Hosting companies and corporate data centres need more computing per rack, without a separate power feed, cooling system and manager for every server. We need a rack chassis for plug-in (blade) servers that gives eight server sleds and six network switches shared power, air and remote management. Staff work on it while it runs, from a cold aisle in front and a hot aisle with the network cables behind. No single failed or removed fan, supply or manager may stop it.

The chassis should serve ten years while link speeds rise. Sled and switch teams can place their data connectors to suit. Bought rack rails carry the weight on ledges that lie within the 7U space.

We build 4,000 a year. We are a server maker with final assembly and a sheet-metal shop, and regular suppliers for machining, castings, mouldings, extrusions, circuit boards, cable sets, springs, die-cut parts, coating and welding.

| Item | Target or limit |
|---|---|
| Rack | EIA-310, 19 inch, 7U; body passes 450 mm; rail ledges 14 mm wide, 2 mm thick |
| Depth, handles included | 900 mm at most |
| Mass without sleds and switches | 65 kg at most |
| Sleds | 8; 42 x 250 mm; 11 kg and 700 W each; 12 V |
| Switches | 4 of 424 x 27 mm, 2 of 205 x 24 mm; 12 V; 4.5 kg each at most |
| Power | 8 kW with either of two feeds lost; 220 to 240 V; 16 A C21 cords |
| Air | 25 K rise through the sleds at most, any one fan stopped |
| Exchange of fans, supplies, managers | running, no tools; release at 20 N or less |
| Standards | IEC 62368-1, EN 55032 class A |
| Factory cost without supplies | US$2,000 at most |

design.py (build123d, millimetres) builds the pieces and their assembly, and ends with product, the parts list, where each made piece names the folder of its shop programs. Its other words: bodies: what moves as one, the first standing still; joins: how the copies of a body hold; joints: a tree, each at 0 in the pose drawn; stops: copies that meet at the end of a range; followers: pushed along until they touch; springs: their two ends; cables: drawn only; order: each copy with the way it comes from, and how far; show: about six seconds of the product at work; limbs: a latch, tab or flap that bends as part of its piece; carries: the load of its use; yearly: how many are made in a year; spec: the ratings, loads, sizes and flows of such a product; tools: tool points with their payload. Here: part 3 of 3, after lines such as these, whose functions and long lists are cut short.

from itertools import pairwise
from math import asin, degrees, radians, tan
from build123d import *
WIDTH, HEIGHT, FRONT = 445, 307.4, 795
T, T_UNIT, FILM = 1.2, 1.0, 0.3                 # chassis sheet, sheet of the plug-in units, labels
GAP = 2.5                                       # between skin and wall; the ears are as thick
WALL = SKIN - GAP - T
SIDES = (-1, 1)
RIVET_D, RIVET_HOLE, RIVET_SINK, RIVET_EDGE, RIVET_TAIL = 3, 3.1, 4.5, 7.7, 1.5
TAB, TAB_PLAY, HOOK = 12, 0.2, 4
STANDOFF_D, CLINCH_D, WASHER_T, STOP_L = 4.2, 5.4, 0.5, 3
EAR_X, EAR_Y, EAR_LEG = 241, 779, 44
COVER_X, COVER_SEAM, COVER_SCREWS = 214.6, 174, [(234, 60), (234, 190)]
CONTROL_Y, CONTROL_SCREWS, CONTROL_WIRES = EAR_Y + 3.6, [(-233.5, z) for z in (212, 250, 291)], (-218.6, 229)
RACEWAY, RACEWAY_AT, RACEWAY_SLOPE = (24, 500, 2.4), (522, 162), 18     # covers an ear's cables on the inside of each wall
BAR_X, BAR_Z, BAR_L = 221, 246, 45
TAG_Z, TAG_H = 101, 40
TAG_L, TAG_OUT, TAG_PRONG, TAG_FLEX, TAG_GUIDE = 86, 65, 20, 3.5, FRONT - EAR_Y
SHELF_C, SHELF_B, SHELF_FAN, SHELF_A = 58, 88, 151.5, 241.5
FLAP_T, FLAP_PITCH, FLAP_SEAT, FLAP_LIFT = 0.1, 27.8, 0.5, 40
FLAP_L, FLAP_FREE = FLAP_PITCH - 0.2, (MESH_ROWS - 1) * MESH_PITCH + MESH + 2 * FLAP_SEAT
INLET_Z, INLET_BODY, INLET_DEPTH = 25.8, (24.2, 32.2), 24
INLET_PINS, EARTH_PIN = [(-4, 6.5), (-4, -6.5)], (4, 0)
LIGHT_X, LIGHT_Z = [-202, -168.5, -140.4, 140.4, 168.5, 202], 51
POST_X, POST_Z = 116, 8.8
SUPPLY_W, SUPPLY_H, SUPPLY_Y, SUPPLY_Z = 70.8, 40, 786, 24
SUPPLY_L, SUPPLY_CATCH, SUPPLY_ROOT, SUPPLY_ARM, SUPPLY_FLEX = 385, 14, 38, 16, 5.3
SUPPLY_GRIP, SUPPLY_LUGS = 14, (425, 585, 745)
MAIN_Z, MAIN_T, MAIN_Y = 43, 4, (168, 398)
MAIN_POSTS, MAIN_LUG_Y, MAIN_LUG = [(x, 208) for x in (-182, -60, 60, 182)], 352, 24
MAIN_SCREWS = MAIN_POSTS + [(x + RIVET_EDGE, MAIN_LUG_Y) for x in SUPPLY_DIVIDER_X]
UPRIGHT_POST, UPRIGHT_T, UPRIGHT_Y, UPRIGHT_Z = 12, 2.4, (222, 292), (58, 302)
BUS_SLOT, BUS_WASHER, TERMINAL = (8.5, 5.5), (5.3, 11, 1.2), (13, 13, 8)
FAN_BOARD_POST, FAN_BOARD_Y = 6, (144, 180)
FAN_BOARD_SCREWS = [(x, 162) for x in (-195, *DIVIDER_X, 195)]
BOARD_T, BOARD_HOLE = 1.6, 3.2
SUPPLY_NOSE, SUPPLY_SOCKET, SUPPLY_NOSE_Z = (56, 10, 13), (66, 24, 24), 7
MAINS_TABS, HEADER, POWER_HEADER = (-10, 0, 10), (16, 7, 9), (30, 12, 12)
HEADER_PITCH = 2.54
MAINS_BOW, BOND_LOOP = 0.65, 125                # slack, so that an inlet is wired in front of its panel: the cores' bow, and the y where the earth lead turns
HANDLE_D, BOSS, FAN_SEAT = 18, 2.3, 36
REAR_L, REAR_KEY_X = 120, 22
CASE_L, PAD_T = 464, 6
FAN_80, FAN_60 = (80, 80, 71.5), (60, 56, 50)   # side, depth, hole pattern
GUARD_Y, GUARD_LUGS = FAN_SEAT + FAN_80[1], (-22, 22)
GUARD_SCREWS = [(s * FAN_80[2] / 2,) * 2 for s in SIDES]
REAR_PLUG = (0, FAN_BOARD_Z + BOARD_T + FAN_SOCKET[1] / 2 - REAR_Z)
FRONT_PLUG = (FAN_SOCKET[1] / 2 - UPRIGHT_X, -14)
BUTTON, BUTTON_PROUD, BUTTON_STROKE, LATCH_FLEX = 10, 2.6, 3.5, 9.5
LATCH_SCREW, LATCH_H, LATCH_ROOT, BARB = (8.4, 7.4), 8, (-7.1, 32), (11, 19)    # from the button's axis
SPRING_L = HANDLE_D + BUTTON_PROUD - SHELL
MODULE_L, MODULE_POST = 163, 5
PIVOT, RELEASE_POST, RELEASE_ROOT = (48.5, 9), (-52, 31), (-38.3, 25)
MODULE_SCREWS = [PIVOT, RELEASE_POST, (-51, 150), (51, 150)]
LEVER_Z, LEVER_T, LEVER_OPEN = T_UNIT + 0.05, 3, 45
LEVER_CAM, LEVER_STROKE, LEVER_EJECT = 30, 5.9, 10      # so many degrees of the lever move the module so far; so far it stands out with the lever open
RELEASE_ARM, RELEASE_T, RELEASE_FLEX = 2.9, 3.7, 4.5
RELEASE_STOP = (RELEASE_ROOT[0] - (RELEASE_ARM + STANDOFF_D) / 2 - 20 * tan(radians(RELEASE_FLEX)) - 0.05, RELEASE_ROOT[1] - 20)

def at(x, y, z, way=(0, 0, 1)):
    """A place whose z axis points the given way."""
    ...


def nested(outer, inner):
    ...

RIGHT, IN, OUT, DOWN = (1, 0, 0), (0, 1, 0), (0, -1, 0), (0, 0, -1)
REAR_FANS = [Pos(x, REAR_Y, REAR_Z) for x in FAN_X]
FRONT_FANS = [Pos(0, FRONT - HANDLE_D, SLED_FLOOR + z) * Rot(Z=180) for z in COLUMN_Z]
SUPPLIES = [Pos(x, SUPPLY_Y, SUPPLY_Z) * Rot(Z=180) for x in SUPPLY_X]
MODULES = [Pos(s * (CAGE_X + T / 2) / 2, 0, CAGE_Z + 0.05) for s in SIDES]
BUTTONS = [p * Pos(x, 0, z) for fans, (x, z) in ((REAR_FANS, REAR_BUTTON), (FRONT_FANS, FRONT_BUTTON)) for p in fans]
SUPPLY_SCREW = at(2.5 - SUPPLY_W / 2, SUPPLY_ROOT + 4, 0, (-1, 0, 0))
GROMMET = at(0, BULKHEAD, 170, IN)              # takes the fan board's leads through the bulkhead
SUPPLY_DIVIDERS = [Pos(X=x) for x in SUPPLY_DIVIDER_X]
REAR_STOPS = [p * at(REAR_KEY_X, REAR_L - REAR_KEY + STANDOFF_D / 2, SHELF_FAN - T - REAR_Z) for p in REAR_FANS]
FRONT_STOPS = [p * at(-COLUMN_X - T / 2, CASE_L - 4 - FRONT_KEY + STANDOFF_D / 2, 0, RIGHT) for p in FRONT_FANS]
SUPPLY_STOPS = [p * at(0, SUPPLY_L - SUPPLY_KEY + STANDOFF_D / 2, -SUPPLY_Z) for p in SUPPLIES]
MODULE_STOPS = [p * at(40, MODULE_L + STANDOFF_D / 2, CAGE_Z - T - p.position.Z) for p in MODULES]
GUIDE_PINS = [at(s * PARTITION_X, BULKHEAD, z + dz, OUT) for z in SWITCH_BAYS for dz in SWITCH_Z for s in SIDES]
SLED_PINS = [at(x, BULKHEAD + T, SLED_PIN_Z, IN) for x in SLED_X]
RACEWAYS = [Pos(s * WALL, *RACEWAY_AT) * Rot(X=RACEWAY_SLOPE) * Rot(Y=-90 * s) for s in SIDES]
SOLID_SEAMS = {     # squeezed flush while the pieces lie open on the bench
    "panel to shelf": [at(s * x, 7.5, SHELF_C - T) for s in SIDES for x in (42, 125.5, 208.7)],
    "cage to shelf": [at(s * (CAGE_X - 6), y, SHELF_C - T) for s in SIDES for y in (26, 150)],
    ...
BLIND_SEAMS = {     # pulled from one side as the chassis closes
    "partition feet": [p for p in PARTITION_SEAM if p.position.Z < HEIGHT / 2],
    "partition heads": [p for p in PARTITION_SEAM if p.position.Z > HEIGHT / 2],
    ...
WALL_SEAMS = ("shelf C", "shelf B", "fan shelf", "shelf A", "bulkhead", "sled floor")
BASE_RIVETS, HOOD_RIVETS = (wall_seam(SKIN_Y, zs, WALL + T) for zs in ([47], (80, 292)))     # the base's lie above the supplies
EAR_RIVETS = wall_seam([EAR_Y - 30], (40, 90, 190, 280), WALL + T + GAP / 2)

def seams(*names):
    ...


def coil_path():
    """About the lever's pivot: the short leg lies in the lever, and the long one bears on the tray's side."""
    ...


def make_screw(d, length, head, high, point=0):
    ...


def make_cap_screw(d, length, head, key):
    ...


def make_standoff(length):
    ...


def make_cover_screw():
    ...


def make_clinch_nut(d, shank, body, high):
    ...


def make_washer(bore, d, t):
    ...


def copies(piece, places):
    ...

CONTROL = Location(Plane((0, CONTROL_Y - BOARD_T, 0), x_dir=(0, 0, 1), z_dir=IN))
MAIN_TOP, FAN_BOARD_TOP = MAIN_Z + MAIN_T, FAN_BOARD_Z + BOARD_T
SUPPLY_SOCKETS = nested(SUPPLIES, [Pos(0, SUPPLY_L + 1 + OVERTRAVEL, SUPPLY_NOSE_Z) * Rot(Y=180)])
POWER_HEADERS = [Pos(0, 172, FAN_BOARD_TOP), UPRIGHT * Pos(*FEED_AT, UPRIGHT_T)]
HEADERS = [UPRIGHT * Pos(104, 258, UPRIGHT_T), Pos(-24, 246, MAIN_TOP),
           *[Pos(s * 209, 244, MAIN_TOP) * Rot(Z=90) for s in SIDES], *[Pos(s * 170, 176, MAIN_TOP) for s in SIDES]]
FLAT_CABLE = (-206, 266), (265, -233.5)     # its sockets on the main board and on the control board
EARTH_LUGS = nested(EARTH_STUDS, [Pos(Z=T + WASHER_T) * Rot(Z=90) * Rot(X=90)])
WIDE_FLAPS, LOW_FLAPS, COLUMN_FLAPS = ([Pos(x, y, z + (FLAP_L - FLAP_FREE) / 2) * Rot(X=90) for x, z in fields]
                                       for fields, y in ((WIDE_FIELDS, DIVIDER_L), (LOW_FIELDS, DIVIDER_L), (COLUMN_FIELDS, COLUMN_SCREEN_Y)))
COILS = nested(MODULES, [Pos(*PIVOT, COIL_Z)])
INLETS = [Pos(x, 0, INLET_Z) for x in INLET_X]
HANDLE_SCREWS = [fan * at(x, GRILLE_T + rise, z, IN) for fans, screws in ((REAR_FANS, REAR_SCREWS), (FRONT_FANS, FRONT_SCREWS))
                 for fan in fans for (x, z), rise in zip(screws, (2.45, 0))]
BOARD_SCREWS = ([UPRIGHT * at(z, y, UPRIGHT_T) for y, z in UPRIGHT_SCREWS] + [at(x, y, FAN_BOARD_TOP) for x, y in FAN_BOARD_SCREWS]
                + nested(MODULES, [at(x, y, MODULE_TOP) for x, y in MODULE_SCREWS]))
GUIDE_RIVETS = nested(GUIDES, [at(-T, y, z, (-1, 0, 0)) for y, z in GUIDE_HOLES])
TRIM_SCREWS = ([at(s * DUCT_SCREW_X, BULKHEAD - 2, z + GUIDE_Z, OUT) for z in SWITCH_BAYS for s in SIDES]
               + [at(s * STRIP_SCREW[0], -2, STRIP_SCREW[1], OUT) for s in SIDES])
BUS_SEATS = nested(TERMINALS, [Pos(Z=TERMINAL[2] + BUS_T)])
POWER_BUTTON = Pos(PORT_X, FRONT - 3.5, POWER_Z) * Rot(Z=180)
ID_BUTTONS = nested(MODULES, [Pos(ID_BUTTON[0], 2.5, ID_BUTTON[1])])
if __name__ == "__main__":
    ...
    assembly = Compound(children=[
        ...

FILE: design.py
        *copies(make_standoff(FAN_BOARD_POST), [at(x, y, SHELF_FAN - T) for x, y in FAN_BOARD_SCREWS]),  # Fan board standoff
        *copies(make_standoff(MODULE_POST), nested(MODULES, [at(x, y, 0) for x, y in MODULE_SCREWS])),  # Module standoff
        *copies(make_standoff(STOP_L), REAR_STOPS + FRONT_STOPS),  # Fan stop

        *copies(make_standoff(STOP_L), MODULE_STOPS),  # Module stop
        *copies(make_standoff(STOP_L), nested(MODULES, [Pos(*RELEASE_STOP)])),  # Release stop
        *copies(make_standoff(8), SUPPLY_STOPS),  # Supply stop
        *copies(make_screw(4.8, 13, 9.1, 4, 0.8), nested(REAR_FANS, [at(x, GUARD_Y + T_UNIT, z, IN) for x, z in GUARD_SCREWS])),  # Guard screw
        *copies(make_screw(3, 8, 5.6, 2.4), [at(x, y, MAIN_TOP) for x, y in MAIN_SCREWS]),  # Main screw
        *copies(make_screw(3, 6, 5.6, 2.4), BOARD_SCREWS),  # Board screw
        *copies(make_screw(3, 6, 5.6, 2.4), nested(GUIDE_PINS + SLED_PINS, [at(0, 0, -T, DOWN)])),  # Pin screw
        *copies(make_screw(2.9, 6.5, 5.5, 2.4, 0.8), TRIM_SCREWS),  # Trim screw
        *copies(make_screw(2.2, 13, 4.2, 1.8, 0.8), HANDLE_SCREWS),  # Handle screw
        *copies(make_screw(3, 8, 5.6, 2.4), nested(SUPPLIES, [SUPPLY_SCREW])),  # Latch screw
        *copies(make_screw(2.2, 6.5, 4.2, 1.8, 0.8), [CONTROL * at(z, x, 0, DOWN) for x, z in CONTROL_SCREWS]),  # Control screw
        *copies(make_cover_screw(), [at(s * x, EAR_Y - GAP, z, OUT) for s in SIDES for x, z in COVER_SCREWS]),  # Cover screw
        *copies(make_clinch_nut(4, CLINCH_D, 7.9, 2), [at(s * POST_X, T, POST_Z, IN) for s in SIDES]),  # Clinch nut
        *copies(make_clinch_nut(3, STANDOFF_D, 6.3, 1.5), nested(SUPPLY_DIVIDERS, [at(RIVET_EDGE, MAIN_LUG_Y, MAIN_Z - T, DOWN)])),  # Board nut
        *copies(make_washer(*BUS_WASHER), BUS_SEATS),  # Spring washer
        *copies(make_cap_screw(5, 10, 8.5, 4), nested(BUS_SEATS, [Pos(Z=BUS_WASHER[2])])),  # Bus screw
    ])


# ======================================================== the product
STEEL, PLASTIC = "galvanised steel DX51D", "PC-ABS V0"
BLACK, BRIGHT, ORANGE = "#1c1c1e plastic", "zinc steel", "#f0641e plastic"
UP, LEFT = (0, 0, 1), (-1, 0, 0)
LEADS = ((-1, "red rubber"), (1, "black rubber"))
SIGNAL, EARTH = "#8a8d90 rubber", "#7fb030 rubber"


def made(material, finish, *names, **more):
    return {name: {"folder": name.lower().replace(" ", "_"), "material": material, "finish": finish, **more} for name in names}


def bought(what, material, finish, grams, **more):
    return {"bought": what, "material": material, "finish": finish, "grams": grams, **more}


def run(name, first, last=None):
    return [f"{name}-{n}" for n in range(first, (last or first) + 1)]


def share(name, unit, count, before=0):
    """The copies that belong to one of several like units."""
    return run(name, before + (unit - 1) * count + 1, before + unit * count)


def of(unit, *names):
    return [f"{name}-{unit}" for name in names]


def point(place, x=0, y=0, z=0):
    return list((place * Pos(x, y, z)).position)


def way(place, x=0, y=0, z=0):
    return list((place * Pos(x, y, z)).position - place.position)


def put(names, side=UP, travel=20):
    return {"put": [names] if isinstance(names, str) else list(names), "from": list(side), "travel": travel}


def fasten(name, places, numbers):
    """Steps that put fasteners in along their axes."""
    by_way = {}
    for n in numbers:
        by_way.setdefault(tuple(round(v) for v in way(places[n - 1], z=1)), []).append(f"{name}-{n}")
    return [put(names, side, 12) for side, names in by_way.items()]


def rivet(*names):
    kind, table = ("Rivet", SOLID_SEAMS) if names[0] in SOLID_SEAMS else ("Blind rivet", BLIND_SEAMS)
    seam_of = [name for name in table for _ in table[name]]
    return fasten(kind, seams(*table), [n for n, name in enumerate(seam_of, 1) if name in names])


def group(name, *steps):
    return {"group": name, "steps": list(steps)}


REAR_FAN = "fan 80 x 80 12 V 140 W 190 CFM 1500 Pa"
FRONT_FAN = "fan 60 x 56 12 V 50 W 75 CFM 1200 Pa"
SUPPLY = "hot-swap power supply 100 to 240 V 16 A in, 12 V 250 A out, loss 350 W at most, fused, with its own fan"
INLET = "IEC 60320 C22 snap-in inlet 250 V 16 A"
POWER_SWITCH, ID_SWITCH = "push-button switch 12 V 50 mA, upright", "push-button switch 12 V 50 mA, right-angle"
pieces = {
    **made(STEEL, BRIGHT, "Base", "Hood", "Wall A", "Wall B", "Right ear", "Left ear", "Shelf A", "Shelf B", "Shelf C", "Fan shelf",
           "Fan divider", "C divider", "Module cage", "Module divider", "Bulkhead", "Sled floor", "Partition", "Column wall",
           "Column tray", "Fan screen", "Column screen", "Sled guide", "Supply divider", "Fan guard", "Front fan case", "Front fan lid", "Module tray"),
    **made(STEEL, "#1c1c1e paint", "Rear panel", "Module cover"),       # masked bare on the panel's flanges and earth posts, and on the cover's top
    **made(PLASTIC, BLACK, "Edge strip A", "Edge strip B", "Switch guide", "Air duct", "Right ear cover", "Left ear cover", "Info tag",
           "Rear fan housing", "Rear fan handle", "Front fan bezel", "Front fan handle", "Fan button", "Fan latch", "Raceway"),
    **made(PLASTIC, ORANGE, "Module release", "Supply latch"),
    **made("PC", "#2b2826 plastic", "Top film", "Front film"),
    **made("PC V0", BLACK, "Wide flap", "Narrow flap", flexible=True),
    **made("FR4", "#17452a plastic", "Main board", "Upright board", "Fan board", "Control board", "Module board"),
    **made("copper", "tin", "Bus bar"),
    **made("zinc", "nickel", "Module lever"),
    **made("aluminium 6063-T6", "aluminium", "Heat sink"),
    **made("stainless steel 304", "stainless steel", "Button spring"),
    **made("stainless spring steel 301", "stainless steel", "Lever spring", flexible=True),
    **made("foam", "black rubber", "Fan pad", "Column seal"),
    "Rear fan": bought(REAR_FAN, "PBT-GF30", BLACK, 260),
    "Rear fan bearing": bought(REAR_FAN, "brass", "brass", 5),
    "Rear fan rotor": bought(REAR_FAN, "PBT-GF30", BLACK, 150),
    "Front fan": bought(FRONT_FAN, "PBT-GF30", BLACK, 130),
    "Front fan rotor": bought(FRONT_FAN, "PBT-GF30", BLACK, 70),
    "Power supply": bought(SUPPLY, "steel", BRIGHT, 1900,
                           threads=[{"male": False, "d": 3, "pitch": 0.5, "from": point(SUPPLY_SCREW, z=-4), "to": point(SUPPLY_SCREW, z=-12)}]),
    "Supply face": bought(SUPPLY, PLASTIC, BLACK, 15),
    "Inlet": bought(INLET, "PA6-GF30 V0", "#2a2a2c plastic", 14),
    "Inlet pin": bought(INLET, "brass", "nickel", 2),
    "Inlet earth pin": bought(INLET, "brass", "nickel", 2),
    "Inlet light": bought("snap-in panel LED 3 mm green 5 mA with leads", "PC", "#6fbf73 plastic", 0.1),
    "Light bar": bought("status LED bar 12 V with a control input and leads", "PC", "#24303c plastic", 4),
    "Power switch": bought(POWER_SWITCH, "PA6-GF30 V0", BLACK, 1),
    "Power button": bought(POWER_SWITCH, "PC", BLACK, 0.3),
    "ID switch": bought(ID_SWITCH, "PA6-GF30 V0", BLACK, 1),
    "ID button": bought(ID_SWITCH, "PC", "#b9bcc0 plastic", 0.2),
    "Status light": bought("right-angle board LED 3 mm green", "PC", "#6fbf73 plastic", 0.5),
    "USB port": bought("USB-A socket, upright", "steel", "nickel", 2),
    "Service port": bought("Micro USB AB socket, upright", "steel", "nickel", 1),
    "Video port": bought("Mini DisplayPort socket, upright", "steel", "nickel", 1),
    "Serial port": bought("Micro USB B socket, raised", "steel", "nickel", 1),
    "Network jack": bought("shielded RJ45 jack with magnetics", "brass", "nickel", 5),
    "Dust plug": bought("RJ45 dust plug", "TPE", "#e8dc28 plastic", 1),
    "Controller chip": bought("management processor BGA 23 x 23, 8 W", "epoxy", BLACK, 3),
    "Fan plug": bought("blind-mate fan connector plug, snap-in, 12 V 15 A, float 1", "PA6-GF30 V0", BLACK, 3),
    "Fan socket": bought("blind-mate fan connector socket 12 V 15 A", "PA6-GF30 V0", BLACK, 4),
    "Module plug": bought("blind-mate power and signal connector plug 12 V 10 A, float 1", "PA6-GF30 V0", BLACK, 12),
    "Module socket": bought("blind-mate power and signal connector socket 12 V 10 A", "PA6-GF30 V0", BLACK, 18),
    "Bay socket": bought("blind-mate power and signal connector socket 12 V 75 A", "PA6-GF30 V0", BLACK, 20),
    "Raised socket": bought("blind-mate power and signal connector socket 12 V 75 A, raised 12", "PA6-GF30 V0", BLACK, 30),
    "Supply socket": bought("blind-mate supply connector socket 12 V 250 A, with shrouded mains contacts 250 V 16 A", "PA6-GF30 V0", BLACK, 70),
    "Power header": bought("latching power and signal header 12 V 100 A", "PA6-GF30 V0", BLACK, 12),
    "Cable header": bought("latching signal header", "PA6-GF30 V0", BLACK, 2),
    "Earth lug": bought("crimp ring terminal M4", "copper", "tin", 1),
    "Toothed washer": bought("serrated lock washer DIN 6798 A M4", "steel", BRIGHT, 0.15),
    "Power terminal": bought("press-fit power terminal M5, 25 pins, 250 A", "brass", "tin", 12,
                             threads=[{"male": False, "d": 5, "pitch": 0.8, "from": [0, 0, TERMINAL[2]], "to": [0, 0, 1]}]),
    "Spring washer": bought("conical spring washer DIN 6796 M5", "spring steel", BRIGHT, 0.7),
    "Module gasket": bought("conductive fabric-over-foam EMI gasket 8 x 6, self-adhesive", "foam", "#8a8d90 rubber", 1),
    "Grommet": bought("cable grommet 20 x 14", "rubber", "black rubber", 1.2),
    "Guide pin": bought("backplane guide pin 6 x 25, tapped M3", "steel", "blackened steel", 4.5,
                        threads=[{"male": False, "d": 3, "pitch": 0.5, "from": [0, 0, 0], "to": [0, 0, 7]}]),
    "Rivet": bought("countersunk rivet 3 x 4", "steel", BRIGHT, 0.2, set=True),
    "Blind rivet": bought("countersunk blind rivet 3 x 6", "steel", BRIGHT, 0.3, set=True),
    "Panel rivet": bought("countersunk rivet 3 x 4, black", "steel", "blackened steel", 0.2, set=True),
    "Skin rivet": bought("flat-head blind rivet 3 x 6", "steel", BRIGHT, 0.3, set=True),
    "Ear rivet": bought("countersunk rivet 3 x 6.5", "steel", BRIGHT, 0.3, set=True),
    "Unit rivet": bought("countersunk blind rivet 3 x 5", "steel", BRIGHT, 0.2, set=True),
    "Guide rivet": bought("blind rivet 3 x 6", "aluminium", "aluminium", 0.15, set=True),
    "Cover screw": bought("countersunk thread-forming screw 3 x 10", "steel", BRIGHT, 0.5,
                          threads=[{"male": True, "d": 3, "pitch": -1.3, "from": [0, 0, -2.5], "to": [0, 0, -10]}]),
    **{name: {"bought": size, "finish": BRIGHT} for name, size in {
        "Main standoff": f"STANDOFF M3x{MAIN_Z}", "Upright standoff": f"STANDOFF M3x{UPRIGHT_POST}",
        "Fan board standoff": f"STANDOFF M3x{FAN_BOARD_POST}", "Module standoff": f"STANDOFF M3x{MODULE_POST}",
        "Main screw": "ISO7045 M3x8", "Board screw": "ISO7045 M3x6", "Pin screw": "ISO7045 M3x6", "Latch screw": "ISO7045 M3x8",
        "Trim screw": "TAPPING 2.9x6.5", "Handle screw": "TAPPING 2.2x13", "Control screw": "TAPPING 2.2x6.5",
        "Guard screw": "TAPPING 4.8x13", "Supply stop": "STANDOFF M3x8",
        **dict.fromkeys(("Fan stop", "Module stop", "Release stop"), f"STANDOFF M3x{STOP_L}"),
        "Earth stud": "STUD M4x8", "Board nut": "CLINCH M3",
        "Clinch nut": "CLINCH M4", "Earth screw": "ISO4762 M4x10", "Earth nut": "ISO4032 M4", "Bus screw": "ISO4762 M5x10"}.items()},
}
bodies, joints, stops, limbs, followers, springs, cables, joins, units = {"frame": []}, [], [], [], [], [], [], [], []


def join(kind, names, to):
    joins.extend([name, to, kind] for name in names)


def slide(name, on, names, place, axis, travel, between=None, **more):
    bodies[name] = names
    joints.append({"name": name, "type": "slide", "on": on, "moves": name, "at": point(place), "axis": way(place, *axis), "range": [0, travel], **more})
    if between:
        stops.append({"joint": name, "at": 0, "between": between})


def cable(d, finish, body, *points, along=None):
    ways = [Vector(along) if along else Vector(b) - Vector(a) for a, b in zip(points[:1] + points[:-1], points[1:] + points[-1:])]
    cables.append({"d": d, "finish": finish, "through": [[body, list(p), list(w.normalized())] for p, w in zip(points, ways)]})


# ---- fan modules: 1 to 5 at the rear, 6 to 9 at the front
for n, (place, button) in enumerate(zip(REAR_FANS + FRONT_FANS, BUTTONS), 1):
    fan, rear, k = f"fan {n}", n <= 5, (n - 1) % 5 + 1
    kind = "Rear fan" if rear else "Front fan"
    shell, handle, rotor = of(k, kind + (" housing" if rear else " bezel"), kind + " handle", kind + " rotor")
    latch, spring, cap, plug = of(n, "Fan latch", "Button spring", "Fan button", "Fan plug")
    screws = share("Handle screw", n, 2)
    head = [{"put": [shell]}, {"put": [latch], "path": [way(place, 5), way(place, 0, REAR_L)]}, put(spring, way(place, y=-1)),
            put(cap, way(place, y=-1), 30), put(handle, way(place, y=-1), 25), put(screws, way(place, y=1), REAR_L)]
    if rear:
        motor, guard, fixings = of(k, "Rear fan", "Rear fan bearing"), f"Fan guard-{k}", share("Guard screw", k, 2)
        rest, case = [guard] + fixings, shell
        join("snap", [plug], guard)
        join("snap", [guard], shell)
        steps = [group(f"core {n}", {"put": motor + [rotor]}, put(guard, IN, 10), put(fixings, IN, 15), put(plug, IN, 5)),
                 *head, put(f"@core {n}", IN, 90)]
        lead = (0, GUARD_Y, REAR_PLUG[1]), (0, GUARD_Y - 1.8, REAR_PLUG[1] - 2), (0, GUARD_Y - 1.8, -39)
    else:
        motor, (case, lid), pads, rivets = of(k, "Front fan"), of(k, "Front fan case", "Front fan lid"), share("Fan pad", k, 2), share("Unit rivet", k, 4)
        rest = [case, lid] + pads + rivets
        join("snap", [plug, shell], case)
        join("glue", pads, case)
        steps = [group(f"head {n}", *head), {"put": [case]}, put(pads, UP, 65), put(plug, OUT, 5), put(motor + [rotor], UP, 70),
                 put(f"@head {n}", IN, 40), put(lid), put(rivets[:2], RIGHT, 5), put(rivets[2:], LEFT, 5)]
        lead = (FRONT_PLUG[0], CASE_L - 2, FRONT_PLUG[1]), (FRONT_PLUG[0], 280, -27), (FRONT_PLUG[0], FAN_SEAT + FAN_60[1], -27)
    for dx, colour in (*LEADS, (0, SIGNAL)):
        cable(2.6 if rear and dx else 1.8, colour, fan, *[point(place, x + 2.3 * dx, y, z) for x, y, z in lead])
    slide(fan, "frame", [shell, handle, latch, spring, plug] + screws + motor + rest, place, (0, -1, 0), 150 if rear else 510,
          [case, f"Fan stop-{n}"], comes_out=True, after={f"button {n}": BUTTON_STROKE})
    slide(f"button {n}", fan, [cap], button, (0, 1, 0), BUTTON_STROKE, [cap, handle])
    stops.append({"joint": f"button {n}", "at": BUTTON_STROKE, "between": [cap, shell]})
    bodies[f"rotor {n}"] = [rotor]
    joints.append({"name": f"rotor {n}", "type": "hinge", "on": fan, "moves": f"rotor {n}", "at": point(place, y=FAN_SEAT + 20), "axis": list(IN)})
    limbs.append({"name": f"latch {n}", "of": latch, "box": [[-13, 5, -5], [5, LATCH_ROOT[1] - 0.5, 5]],
                  "at": point(button, *LATCH_ROOT), "axis": list(UP), "range": [0, LATCH_FLEX]})
    followers.append({"joint": f"latch {n}", "between": [f"latch {n}", cap], "toward": -1})
    springs.append({"copy": spring, "from": [fan, point(button)], "to": [f"button {n}", point(button, y=-SPRING_L)]})
    units += [group(fan, *steps), put("@" + fan, way(place, y=-1), 150 if rear else 510)]

# ---- power supplies
for n, place in enumerate(SUPPLIES, 1):
    body, face, latch, screw = of(n, "Power supply", "Supply face", "Supply latch", "Latch screw")
    slide(f"supply {n}", "frame", [body, face, latch, screw], place, (0, -1, 0), 415, [body, f"Supply stop-{n}"],
          comes_out=True, after={f"supply latch {n}": SUPPLY_FLEX})
    limbs.append({"name": f"supply latch {n}", "of": latch, "box": [[-40, -SUPPLY_GRIP - 1, -10], [-27, SUPPLY_ROOT - 0.1, 10]],
                  "at": point(place, 4 - SUPPLY_W / 2, SUPPLY_ROOT), "axis": list(UP), "range": [0, SUPPLY_FLEX]})
    units += [group(f"supply {n}", {"put": [body, face]}, put(latch, RIGHT), put(screw, RIGHT)), put(f"@supply {n}", IN, 415)]

# ---- management modules
for n, place in enumerate(MODULES, 1):
    module, lever_joint, release_joint = f"module {n}", f"lever {n}", f"release {n}"
    tray, cover, lever, coil, release, card, chip, sink, plug, dust = of(
        n, "Module tray", "Module cover", "Module lever", "Lever spring", "Module release", "Module board", "Controller chip", "Heat sink", "Module plug", "Dust plug")
    jacks, screws, rivets = share("Network jack", n, 2), share("Board screw", n, 4, 11), share("Unit rivet", n, 4, 16)
    posts = share("Module standoff", n, 4) + of(n, "Release stop")
    fitted = [chip, plug] + jacks + of(n, "Serial port", "Status light", "ID switch")
    join("press", posts, tray)
    join("solder", fitted, card)
    join("glue", [sink], chip)
    join("press", [dust], jacks[1])     # its soft ribs grip, and are not drawn
    slide(module, "frame", [tray, cover, coil, release, card, sink, dust] + fitted + posts + screws + rivets, place, (0, -1, 0), 185,
          [tray, f"Module stop-{n}"], comes_out=True, after={release_joint: RELEASE_FLEX, lever_joint: LEVER_OPEN})
    slide(f"ID button {n}", module, of(n, "ID button"), ID_BUTTONS[n - 1], (0, 1, 0), 0.5)
    bodies[lever_joint] = [lever]
    joints.append({"name": lever_joint, "type": "hinge", "on": module, "moves": lever_joint, "at": point(place, *PIVOT, LEVER_Z), "axis": list(UP),
                   "range": [0, LEVER_OPEN], "after": {release_joint: RELEASE_FLEX}, "holds_by": [release, lever]})
    stops += [{"joint": lever_joint, "at": angle, "between": [lever, tray]} for angle in (0, LEVER_OPEN)]
    limbs.append({"name": release_joint, "of": release, "box": [[-55, -10, 0], [-34, RELEASE_ROOT[1] - 0.1, 6]],
                  "at": point(place, *RELEASE_ROOT, 2), "axis": list(DOWN), "range": [0, RELEASE_FLEX]})
    stops.append({"joint": release_joint, "at": RELEASE_FLEX, "between": [release_joint, f"Release stop-{n}"]})
    springs.append({"copy": coil, "from": [lever_joint, point(COILS[n - 1], *coil_path()[0])], "to": [module, point(COILS[n - 1], *coil_path()[2])]})
    followers.append({"joint": module, "between": [lever, ("Module divider-1", "Rear panel-1")[n - 1]], "pushed": True})
    units += [group(f"card {n}", {"put": [card]}, put(fitted[:-1]), put(of(n, "ID switch", "ID button")), put(sink)),
              group(module, {"put": [tray]}, put(posts, DOWN, 8), put([lever]), put(coil), put([release]), put(f"@card {n}", UP, 40), put(screws),
                    put(cover, OUT, 170), put(rivets[:2], LEFT, 5), put(rivets[2:], RIGHT, 5), put(dust, OUT)),
              put("@" + module, OUT, 185)]      # it goes in with its lever open, and the lever is shut last

# ---- the chassis's own controls, joins and wiring
slide("power button", "frame", ["Power button-1"], POWER_BUTTON, (0, 1, 0), 0.5)
slide("tag", "frame", ["Info tag-1"], Pos(-WALL, FRONT, TAG_Z), (0, 1, 0), TAG_OUT, ["Info tag-1", "Right ear cover-1"], after={"tag detent": 2})
limbs.append({"name": "tag detent", "of": "Info tag-1", "box": [[-1, -TAG_GUIDE - TAG_PRONG - 1.1, TAG_H / 2 - 3.5], [1, 1.5 - TAG_GUIDE, TAG_H]],
              "at": [0.7 - WALL, FRONT - TAG_GUIDE - TAG_PRONG - 1.2, TAG_Z + TAG_H / 2 - 1.5], "axis": list(LEFT), "range": [0, 2]})
limbs.append({"name": "tag prong", "of": "Info tag-1", "box": [[-1, -TAG_L - 1, -TAG_H], [1, TAG_PRONG - TAG_L - 0.1, 2.5 - TAG_H / 2]],
              "at": [0.7 - WALL, FRONT - TAG_L + TAG_PRONG, TAG_Z + 1 - TAG_H / 2], "axis": list(LEFT), "range": [0, TAG_FLEX]})
stops.append({"joint": "tag", "at": TAG_OUT, "between": ["tag prong", "Right ear cover-1"]})
REAR_FLAPS, FRONT_FLAPS = run("Wide flap", 1, 10) + run("Narrow flap", 1, 10), run("Narrow flap", 11, 22)
for flap, place in zip(REAR_FLAPS + FRONT_FLAPS, WIDE_FLAPS + LOW_FLAPS + COLUMN_FLAPS):
    limbs.append({"name": "lift " + flap.lower(), "of": flap, "box": [[-50, -FLAP_L, -1], [50, FLAP_FREE - FLAP_L / 2, 1]],
                  "at": point(place, 0, FLAP_FREE - FLAP_L / 2, FLAP_T / 2), "axis": list(LEFT), "range": [0, FLAP_LIFT]})
ON_MAIN = run("Raised socket", 1, 10) + run("Cable header", 2, 6) + run("Power terminal", 1, 2)
UNDER_MAIN = run("Module socket", 1, 2) + run("Supply socket", 1, 6)
ON_UPRIGHT = run("Bay socket", 1, 4) + run("Fan socket", 6, 9) + run("Power terminal", 3, 4) + ["Cable header-1", "Power header-2"]
IN_BASE = run("Main standoff", 1, 4) + run("Supply stop", 1, 6) + run("Earth stud", 1, 8)
IN_COLUMN = run("Upright standoff", 1, 5) + run("Fan stop", 6, 9)
IN_FAN_SHELF = run("Fan board standoff", 1, 6) + run("Fan stop", 1, 5)
ON_FAN_BOARD = run("Fan socket", 1, 5) + ["Power header-1"]
ON_CONTROL = run("USB port", 1, 2) + of(1, "Service port", "Video port", "Power switch")
for names, card in ((ON_MAIN + UNDER_MAIN, "Main"), (ON_UPRIGHT, "Upright"), (ON_FAN_BOARD, "Fan"), (ON_CONTROL, "Control")):
    join("solder", names, card + " board-1")    # the terminals, and the supply, module, bay and raised sockets have press-fit pins
join("press", IN_BASE, "Base-1")    # standoffs, studs and nuts clinch: the sheet flows into their grooves, which are not drawn
join("press", IN_COLUMN, "Column wall-1")
join("press", IN_FAN_SHELF, "Fan shelf-1")
join("snap", ["Grommet-1"], "Bulkhead-1")
join("press", run("Clinch nut", 1, 2), "Rear panel-1")
join("press", run("Module stop", 1, 2), "Module cage-1")
for n in range(1, 6):
    join("press", of(n, "Board nut"), f"Supply divider-{n}")
join("glue", ["Raceway-1"], "Wall A-1")
join("glue", ["Raceway-2"], "Wall B-1")
join("glue", REAR_FLAPS, "Fan screen-1")
join("glue", FRONT_FLAPS, "Column screen-1")
join("glue", run("Column seal", 1, 2), "Main board-1")
join("glue", run("Module gasket", 1, 2), "Rear panel-1")
join("snap", run("Inlet", 1, 6) + run("Inlet light", 1, 6), "Rear panel-1")
join("glue", ["Top film-1"], "Hood-1")
join("glue", ["Front film-1"], "Sled floor-1")
join("glue", ["Light bar-1"], "Left ear cover-1")

for inlet, socket, light, lug in zip(INLETS, SUPPLY_SOCKETS, LIGHT_X, EARTH_LUGS):
    s = int(light > 0)
    for (x, z), tab, colour in zip([*INLET_PINS, EARTH_PIN], MAINS_TABS, ("#6b3a1e rubber", "#2050b0 rubber", EARTH)):
        start, end = point(inlet, x, INLET_DEPTH + 8, z), point(socket, tab, SUPPLY_SOCKET[2] + 8, SUPPLY_SOCKET[1] / 2 - 3.6)
        cable(3, colour, "frame", start, *[(start[0], y, start[2]) for y in (60, 185, 220)], (MAINS_BOW * end[0], 280, start[2]), (end[0], 345, end[2]), end)
    cable(3, EARTH, "frame", start, *[(start[0], BOND_LOOP - back, z) for back, z in ((80, 22.5), (30, 22), (9, 22), (0, 13), (9, 4.5))], point(lug, 11.5, 2))
    for dx, colour in LEADS:
        end = point(HEADERS[4 + s], (light - HEADERS[4 + s].position.X) / 6 + dx, -HEADER[1] / 2, 4)
        cable(1, colour, "frame", (light + dx * 0.6, 6, LIGHT_Z - 1), (light + dx, 60, 51), (end[0], 150, 51), end)


def along_wall(side, lane):
    """From an ear through its raceway; the cables stay on the wall until they are past the outer sled's way."""
    run_in = [point(RACEWAYS[side > 0], side * lane, y * RACEWAY[1] / 2, 0.7) for y in (1.04, 1, 0.9, -0.9, -1, -1.04)]
    return (side * (WALL - 0.7), EAR_Y, run_in[0][2]), *run_in[1:]


for pin, (dx, colour) in enumerate((*LEADS, (0, SIGNAL))):      # an ear's header has plus, return and signal on its first three pins
    across = (2.4 * dx, 2.4 * dx) if dx else (-3.5, 3.5)
    cable(6.5 if dx else 3, colour, "frame", point(POWER_HEADERS[0], 9 * dx, POWER_HEADER[1] / 2, 7), point(GROMMET, *across, T / 2),
          point(POWER_HEADERS[1], 9 * dx, -POWER_HEADER[1] / 2, 7), along=IN)
    ears = [(CONTROL_WIRES[0], CONTROL_Y - BOARD_T, CONTROL_WIRES[1] + 2 * dx), (BAR_X - 2, FRONT - 7, BAR_Z + 1.5 * dx)]
    for s, header, start in zip(SIDES, HEADERS[2:], ears):
        drop = [point(header, HEADER_PITCH * (pin - 2.5), 0, HEADER[2] + rise) for rise in (7, 0)]
        cable(1.2, colour, "frame", start, *along_wall(s, 1.5 * dx - 6), (s * (WALL - 1.8), 252, 68 + 1.5 * dx), *drop)
(x, y), (z, u) = FLAT_CABLE
behind_board = [(u + du, CONTROL_Y + dy, z + dz) for du, dy, dz in
                ((0, 1, 0), (-4.5, 0.8, 0), (-5.5, -0.2, 0), (-5.5, -1.4, 0), (-4.5, -2.4, 0), (12, -2.6, 0), (15.5, -2.6, -6), (16, -2.6, -14))]
under_sled = [(x + dx, y + dy, MAIN_TOP + dz) for dx, dy, dz in ((-9.6, 2, 28), (-9.6, -7, 10), (-8, -8, 2), (-2, -7, 1), (0, 0, 1))]
cable(1.2, "black rubber", "frame", *behind_board, *along_wall(-1, 3), *under_sled)
cable(3, SIGNAL, "frame", point(HEADERS[0], z=HEADER[2]), (-10, 256, 96), (-22, 246, 75), point(HEADERS[1], z=HEADER[2]))

HOOKED = [[0, -HOOK, 0], [-20, 0, 0]]
order = [
    {"put": ["Base-1"]}, put(IN_BASE, DOWN, 50), put(run("Toothed washer", 3, 8)), put(run("Earth lug", 1, 6)),
    put(run("Toothed washer", 9, 14)), put(run("Earth nut", 1, 6)),
    put(run("Supply divider", 1, 5), UP, 60), put(run("Board nut", 1, 5), DOWN, 5), *rivet("supply divider feet"),
    group("main board", {"put": ["Main board-1"]}, put(ON_MAIN + run("Column seal", 1, 2)), put(UNDER_MAIN, DOWN)),
    put("@main board", UP, 60), put(run("Main screw", 1, 9)),
    put("Sled floor-1", UP, 30), *rivet("supply divider heads"), put(run("Sled guide", 1, 4)), *rivet("floor guides"),
    group("upright board", {"put": ["Upright board-1"]}, put(ON_UPRIGHT, LEFT), put(run("Bus bar", 1, 2), LEFT),
          put(run("Spring washer", 3, 4), LEFT), put(run("Bus screw", 3, 4), LEFT)),     # tightened last, when the bars' feet are bolted down
    group("column screen", {"put": ["Column screen-1"]}, *[put(FRONT_FLAPS[i::3], OUT, 5) for i in range(3)]),
    group("column", {"put": ["Column wall-1"]}, put(IN_COLUMN, RIGHT), put("@upright board", LEFT), put(run("Board screw", 1, 5), LEFT),
          {"put": run("Column tray", 1, 3), "path": HOOKED}, put("@column screen", LEFT), {"put": ["Column wall-2"], "path": HOOKED}),
    group("bulkhead", {"put": ["Bulkhead-1"]}, put(run("Guide pin", 1, 8) + ["Grommet-1"], OUT, 10), put(run("Pin screw", 1, 8), IN, 10),
          put(run("Guide pin", 9, 16), IN, 10), put(run("Pin screw", 9, 16), OUT, 10), put(run("Air duct", 1, 2), OUT), put(run("Trim screw", 1, 4), OUT)),
    put("@bulkhead", UP, 40), {"put": ["@column"], "path": [[0, 17, 0], [0, 0, 270]]}, put(run("Spring washer", 1, 2)), put(run("Bus screw", 1, 2)),
    {"put": run("Partition", 1, 2), "path": [[0, 7, 0], [0, 0, 270]]}, *rivet("partition feet"),
    group("cage", {"put": ["Module cage-1"]}, put(run("Module stop", 1, 2), DOWN, 8), put("Module divider-1")),
    group("rear panel", {"put": ["Rear panel-1"]}, put(run("Clinch nut", 1, 2), IN, 5), put(run("Toothed washer", 1, 2), OUT, 5),
          put(run("Earth screw", 1, 2), OUT), put(run("Inlet light", 1, 6), OUT), put("@cage", IN), put(run("Panel rivet", 1, 6), OUT, 5),
          put("Shelf C-1"), *rivet("panel to shelf", "cage to shelf"), {"put": run("Module gasket", 1, 2), "path": [[0, 0, -8], [0, -20, 0]]},
          put("C divider-1"), *rivet("C divider foot"), put("Shelf B-1"), *rivet("C divider head")),
    put("@rear panel", OUT, 230), *rivet("panel to base"),
    *[{"put": names, "path": [[0, 0, 14], [0, -25, 0]]} for names in (run("Toothed washer", 15, 16), run("Earth nut", 7, 8))],
    group("fan board", {"put": ["Fan board-1"]}, put(ON_FAN_BOARD)),
    group("fan cage", {"put": ["Fan shelf-1"]}, put(IN_FAN_SHELF, DOWN), put("Fan screen-1"), *rivet("screen foot"),
          *[put(flaps, OUT, 5) for flaps in (REAR_FLAPS[0:10:2], REAR_FLAPS[1:10:2], REAR_FLAPS[10:])],
          {"put": ["@fan board"], "path": [[0, 22, 0], [0, 0, 90]]}, put(run("Board screw", 6, 11)),
          {"put": run("Fan divider", 1, 4), "path": [[0, -HOOK, 0], [0, 0, 20]]}, put("Shelf A-1"), *rivet("fan dividers", "screen head")),
    put("@fan cage", OUT, 230), *rivet("shelves to bulkhead"),
    put(["Wall A-1", "Wall B-1"], UP, 310), *rivet(*WALL_SEAMS), *fasten("Skin rivet", BASE_RIVETS, range(1, 9)),
    put(run("Switch guide", 1, 4), OUT, 215), *fasten("Guide rivet", GUIDE_RIVETS, range(1, 9)),
    group("control board", {"put": ["Control board-1"]}, put(ON_CONTROL[:-1], IN), put(["Power switch-1", "Power button-1"], IN)),
    group("right ear", {"put": ["Right ear cover-1"]}, put("@control board", OUT), put(run("Control screw", 1, 3), OUT), put("Right ear-1", OUT),
          put(run("Cover screw", 1, 2), OUT)),
    group("left ear", {"put": ["Left ear cover-1"]}, put("Light bar-1", OUT), put("Left ear-1", OUT), put(run("Cover screw", 3, 4), OUT)),
    put("@right ear", IN, 60), put("@left ear", IN, 60), put("Raceway-1", RIGHT, 5), put("Raceway-2", LEFT, 5),
    group("hood", {"put": ["Hood-1"]}, put(run("Sled guide", 5, 8), DOWN), *rivet("roof guides")), put("@hood", UP, 255), *rivet("partition heads"),
    *fasten("Skin rivet", BASE_RIVETS + HOOD_RIVETS, range(9, 25)), *fasten("Ear rivet", EAR_RIVETS, range(1, 9)),
    put(["Edge strip A-1", "Edge strip B-1"], OUT), put(run("Trim screw", 5, 6), OUT),
    *[put(of(n, "Inlet", "Inlet earth pin") + share("Inlet pin", n, 2), OUT, 40) for n in range(1, 7)],
    put("Top film-1"), put("Front film-1", IN),
    put("Info tag-1", IN, TAG_L + 10), *units,
]

product = {
    "name": "7U modular blade server chassis",
    "yearly": 4000,
    "pieces": pieces, "bodies": bodies, "joins": joins, "joints": joints, "stops": stops, "limbs": limbs,
    "followers": followers, "springs": springs, "cables": cables, "order": order,
    "carries": [{"on": ["Sled floor-1"], "newtons": 900}, {"on": ["Shelf A-1"], "newtons": 90}, {"on": ["Shelf B-1"], "newtons": 90}],
    "spec": {"size": [482, 816.6, HEIGHT], "volts": 230, "watts": 9000,
             "mates": [["Left ear-1", "rack 19 7U"], ["Network jack-1", "RJ45 jack"], ["Rear fan-1", "fan 80"], ["Front fan-1", "fan 60"]],
             "swap": {"pull": list(OUT), "grip": "Rear fan handle-3", "release": "button 3", "tools": False},
             "air": {"in": list(IN), "watts": 9000, "rise": 20}, "amps": {"Bus bar-1": 175, "Bus bar-2": 175},
             "live": {name: 230 for name in run("Inlet pin", 1, 12)}},      # live only while a cord's plug covers them
    "show": [{"light": True, "seconds": 0.5},
             {"move": {f"rotor {n}": 720 for n in range(1, 10)}, "seconds": 1.3, "steady": True},
             {"move": {"button 2": BUTTON_STROKE, "release 2": RELEASE_FLEX}, "seconds": 0.5},
             {"move": {"lever 2": LEVER_CAM, "module 2": LEVER_STROKE}, "seconds": 0.5},
             {"move": {"lever 2": LEVER_OPEN, "module 2": LEVER_EJECT}, "seconds": 0.3},
             {"move": {"fan 2": 140, "module 2": 120}, "seconds": 1},
             {"move": {"fan 2": 0, "module 2": LEVER_EJECT}, "seconds": 1},
             {"move": {"button 2": 0, "lever 2": LEVER_CAM, "module 2": LEVER_STROKE}, "seconds": 0.3},
             {"move": {"lever 2": 0, "module 2": 0}, "seconds": 0.4},
             {"move": {"release 2": 0}, "seconds": 0.2}],
}
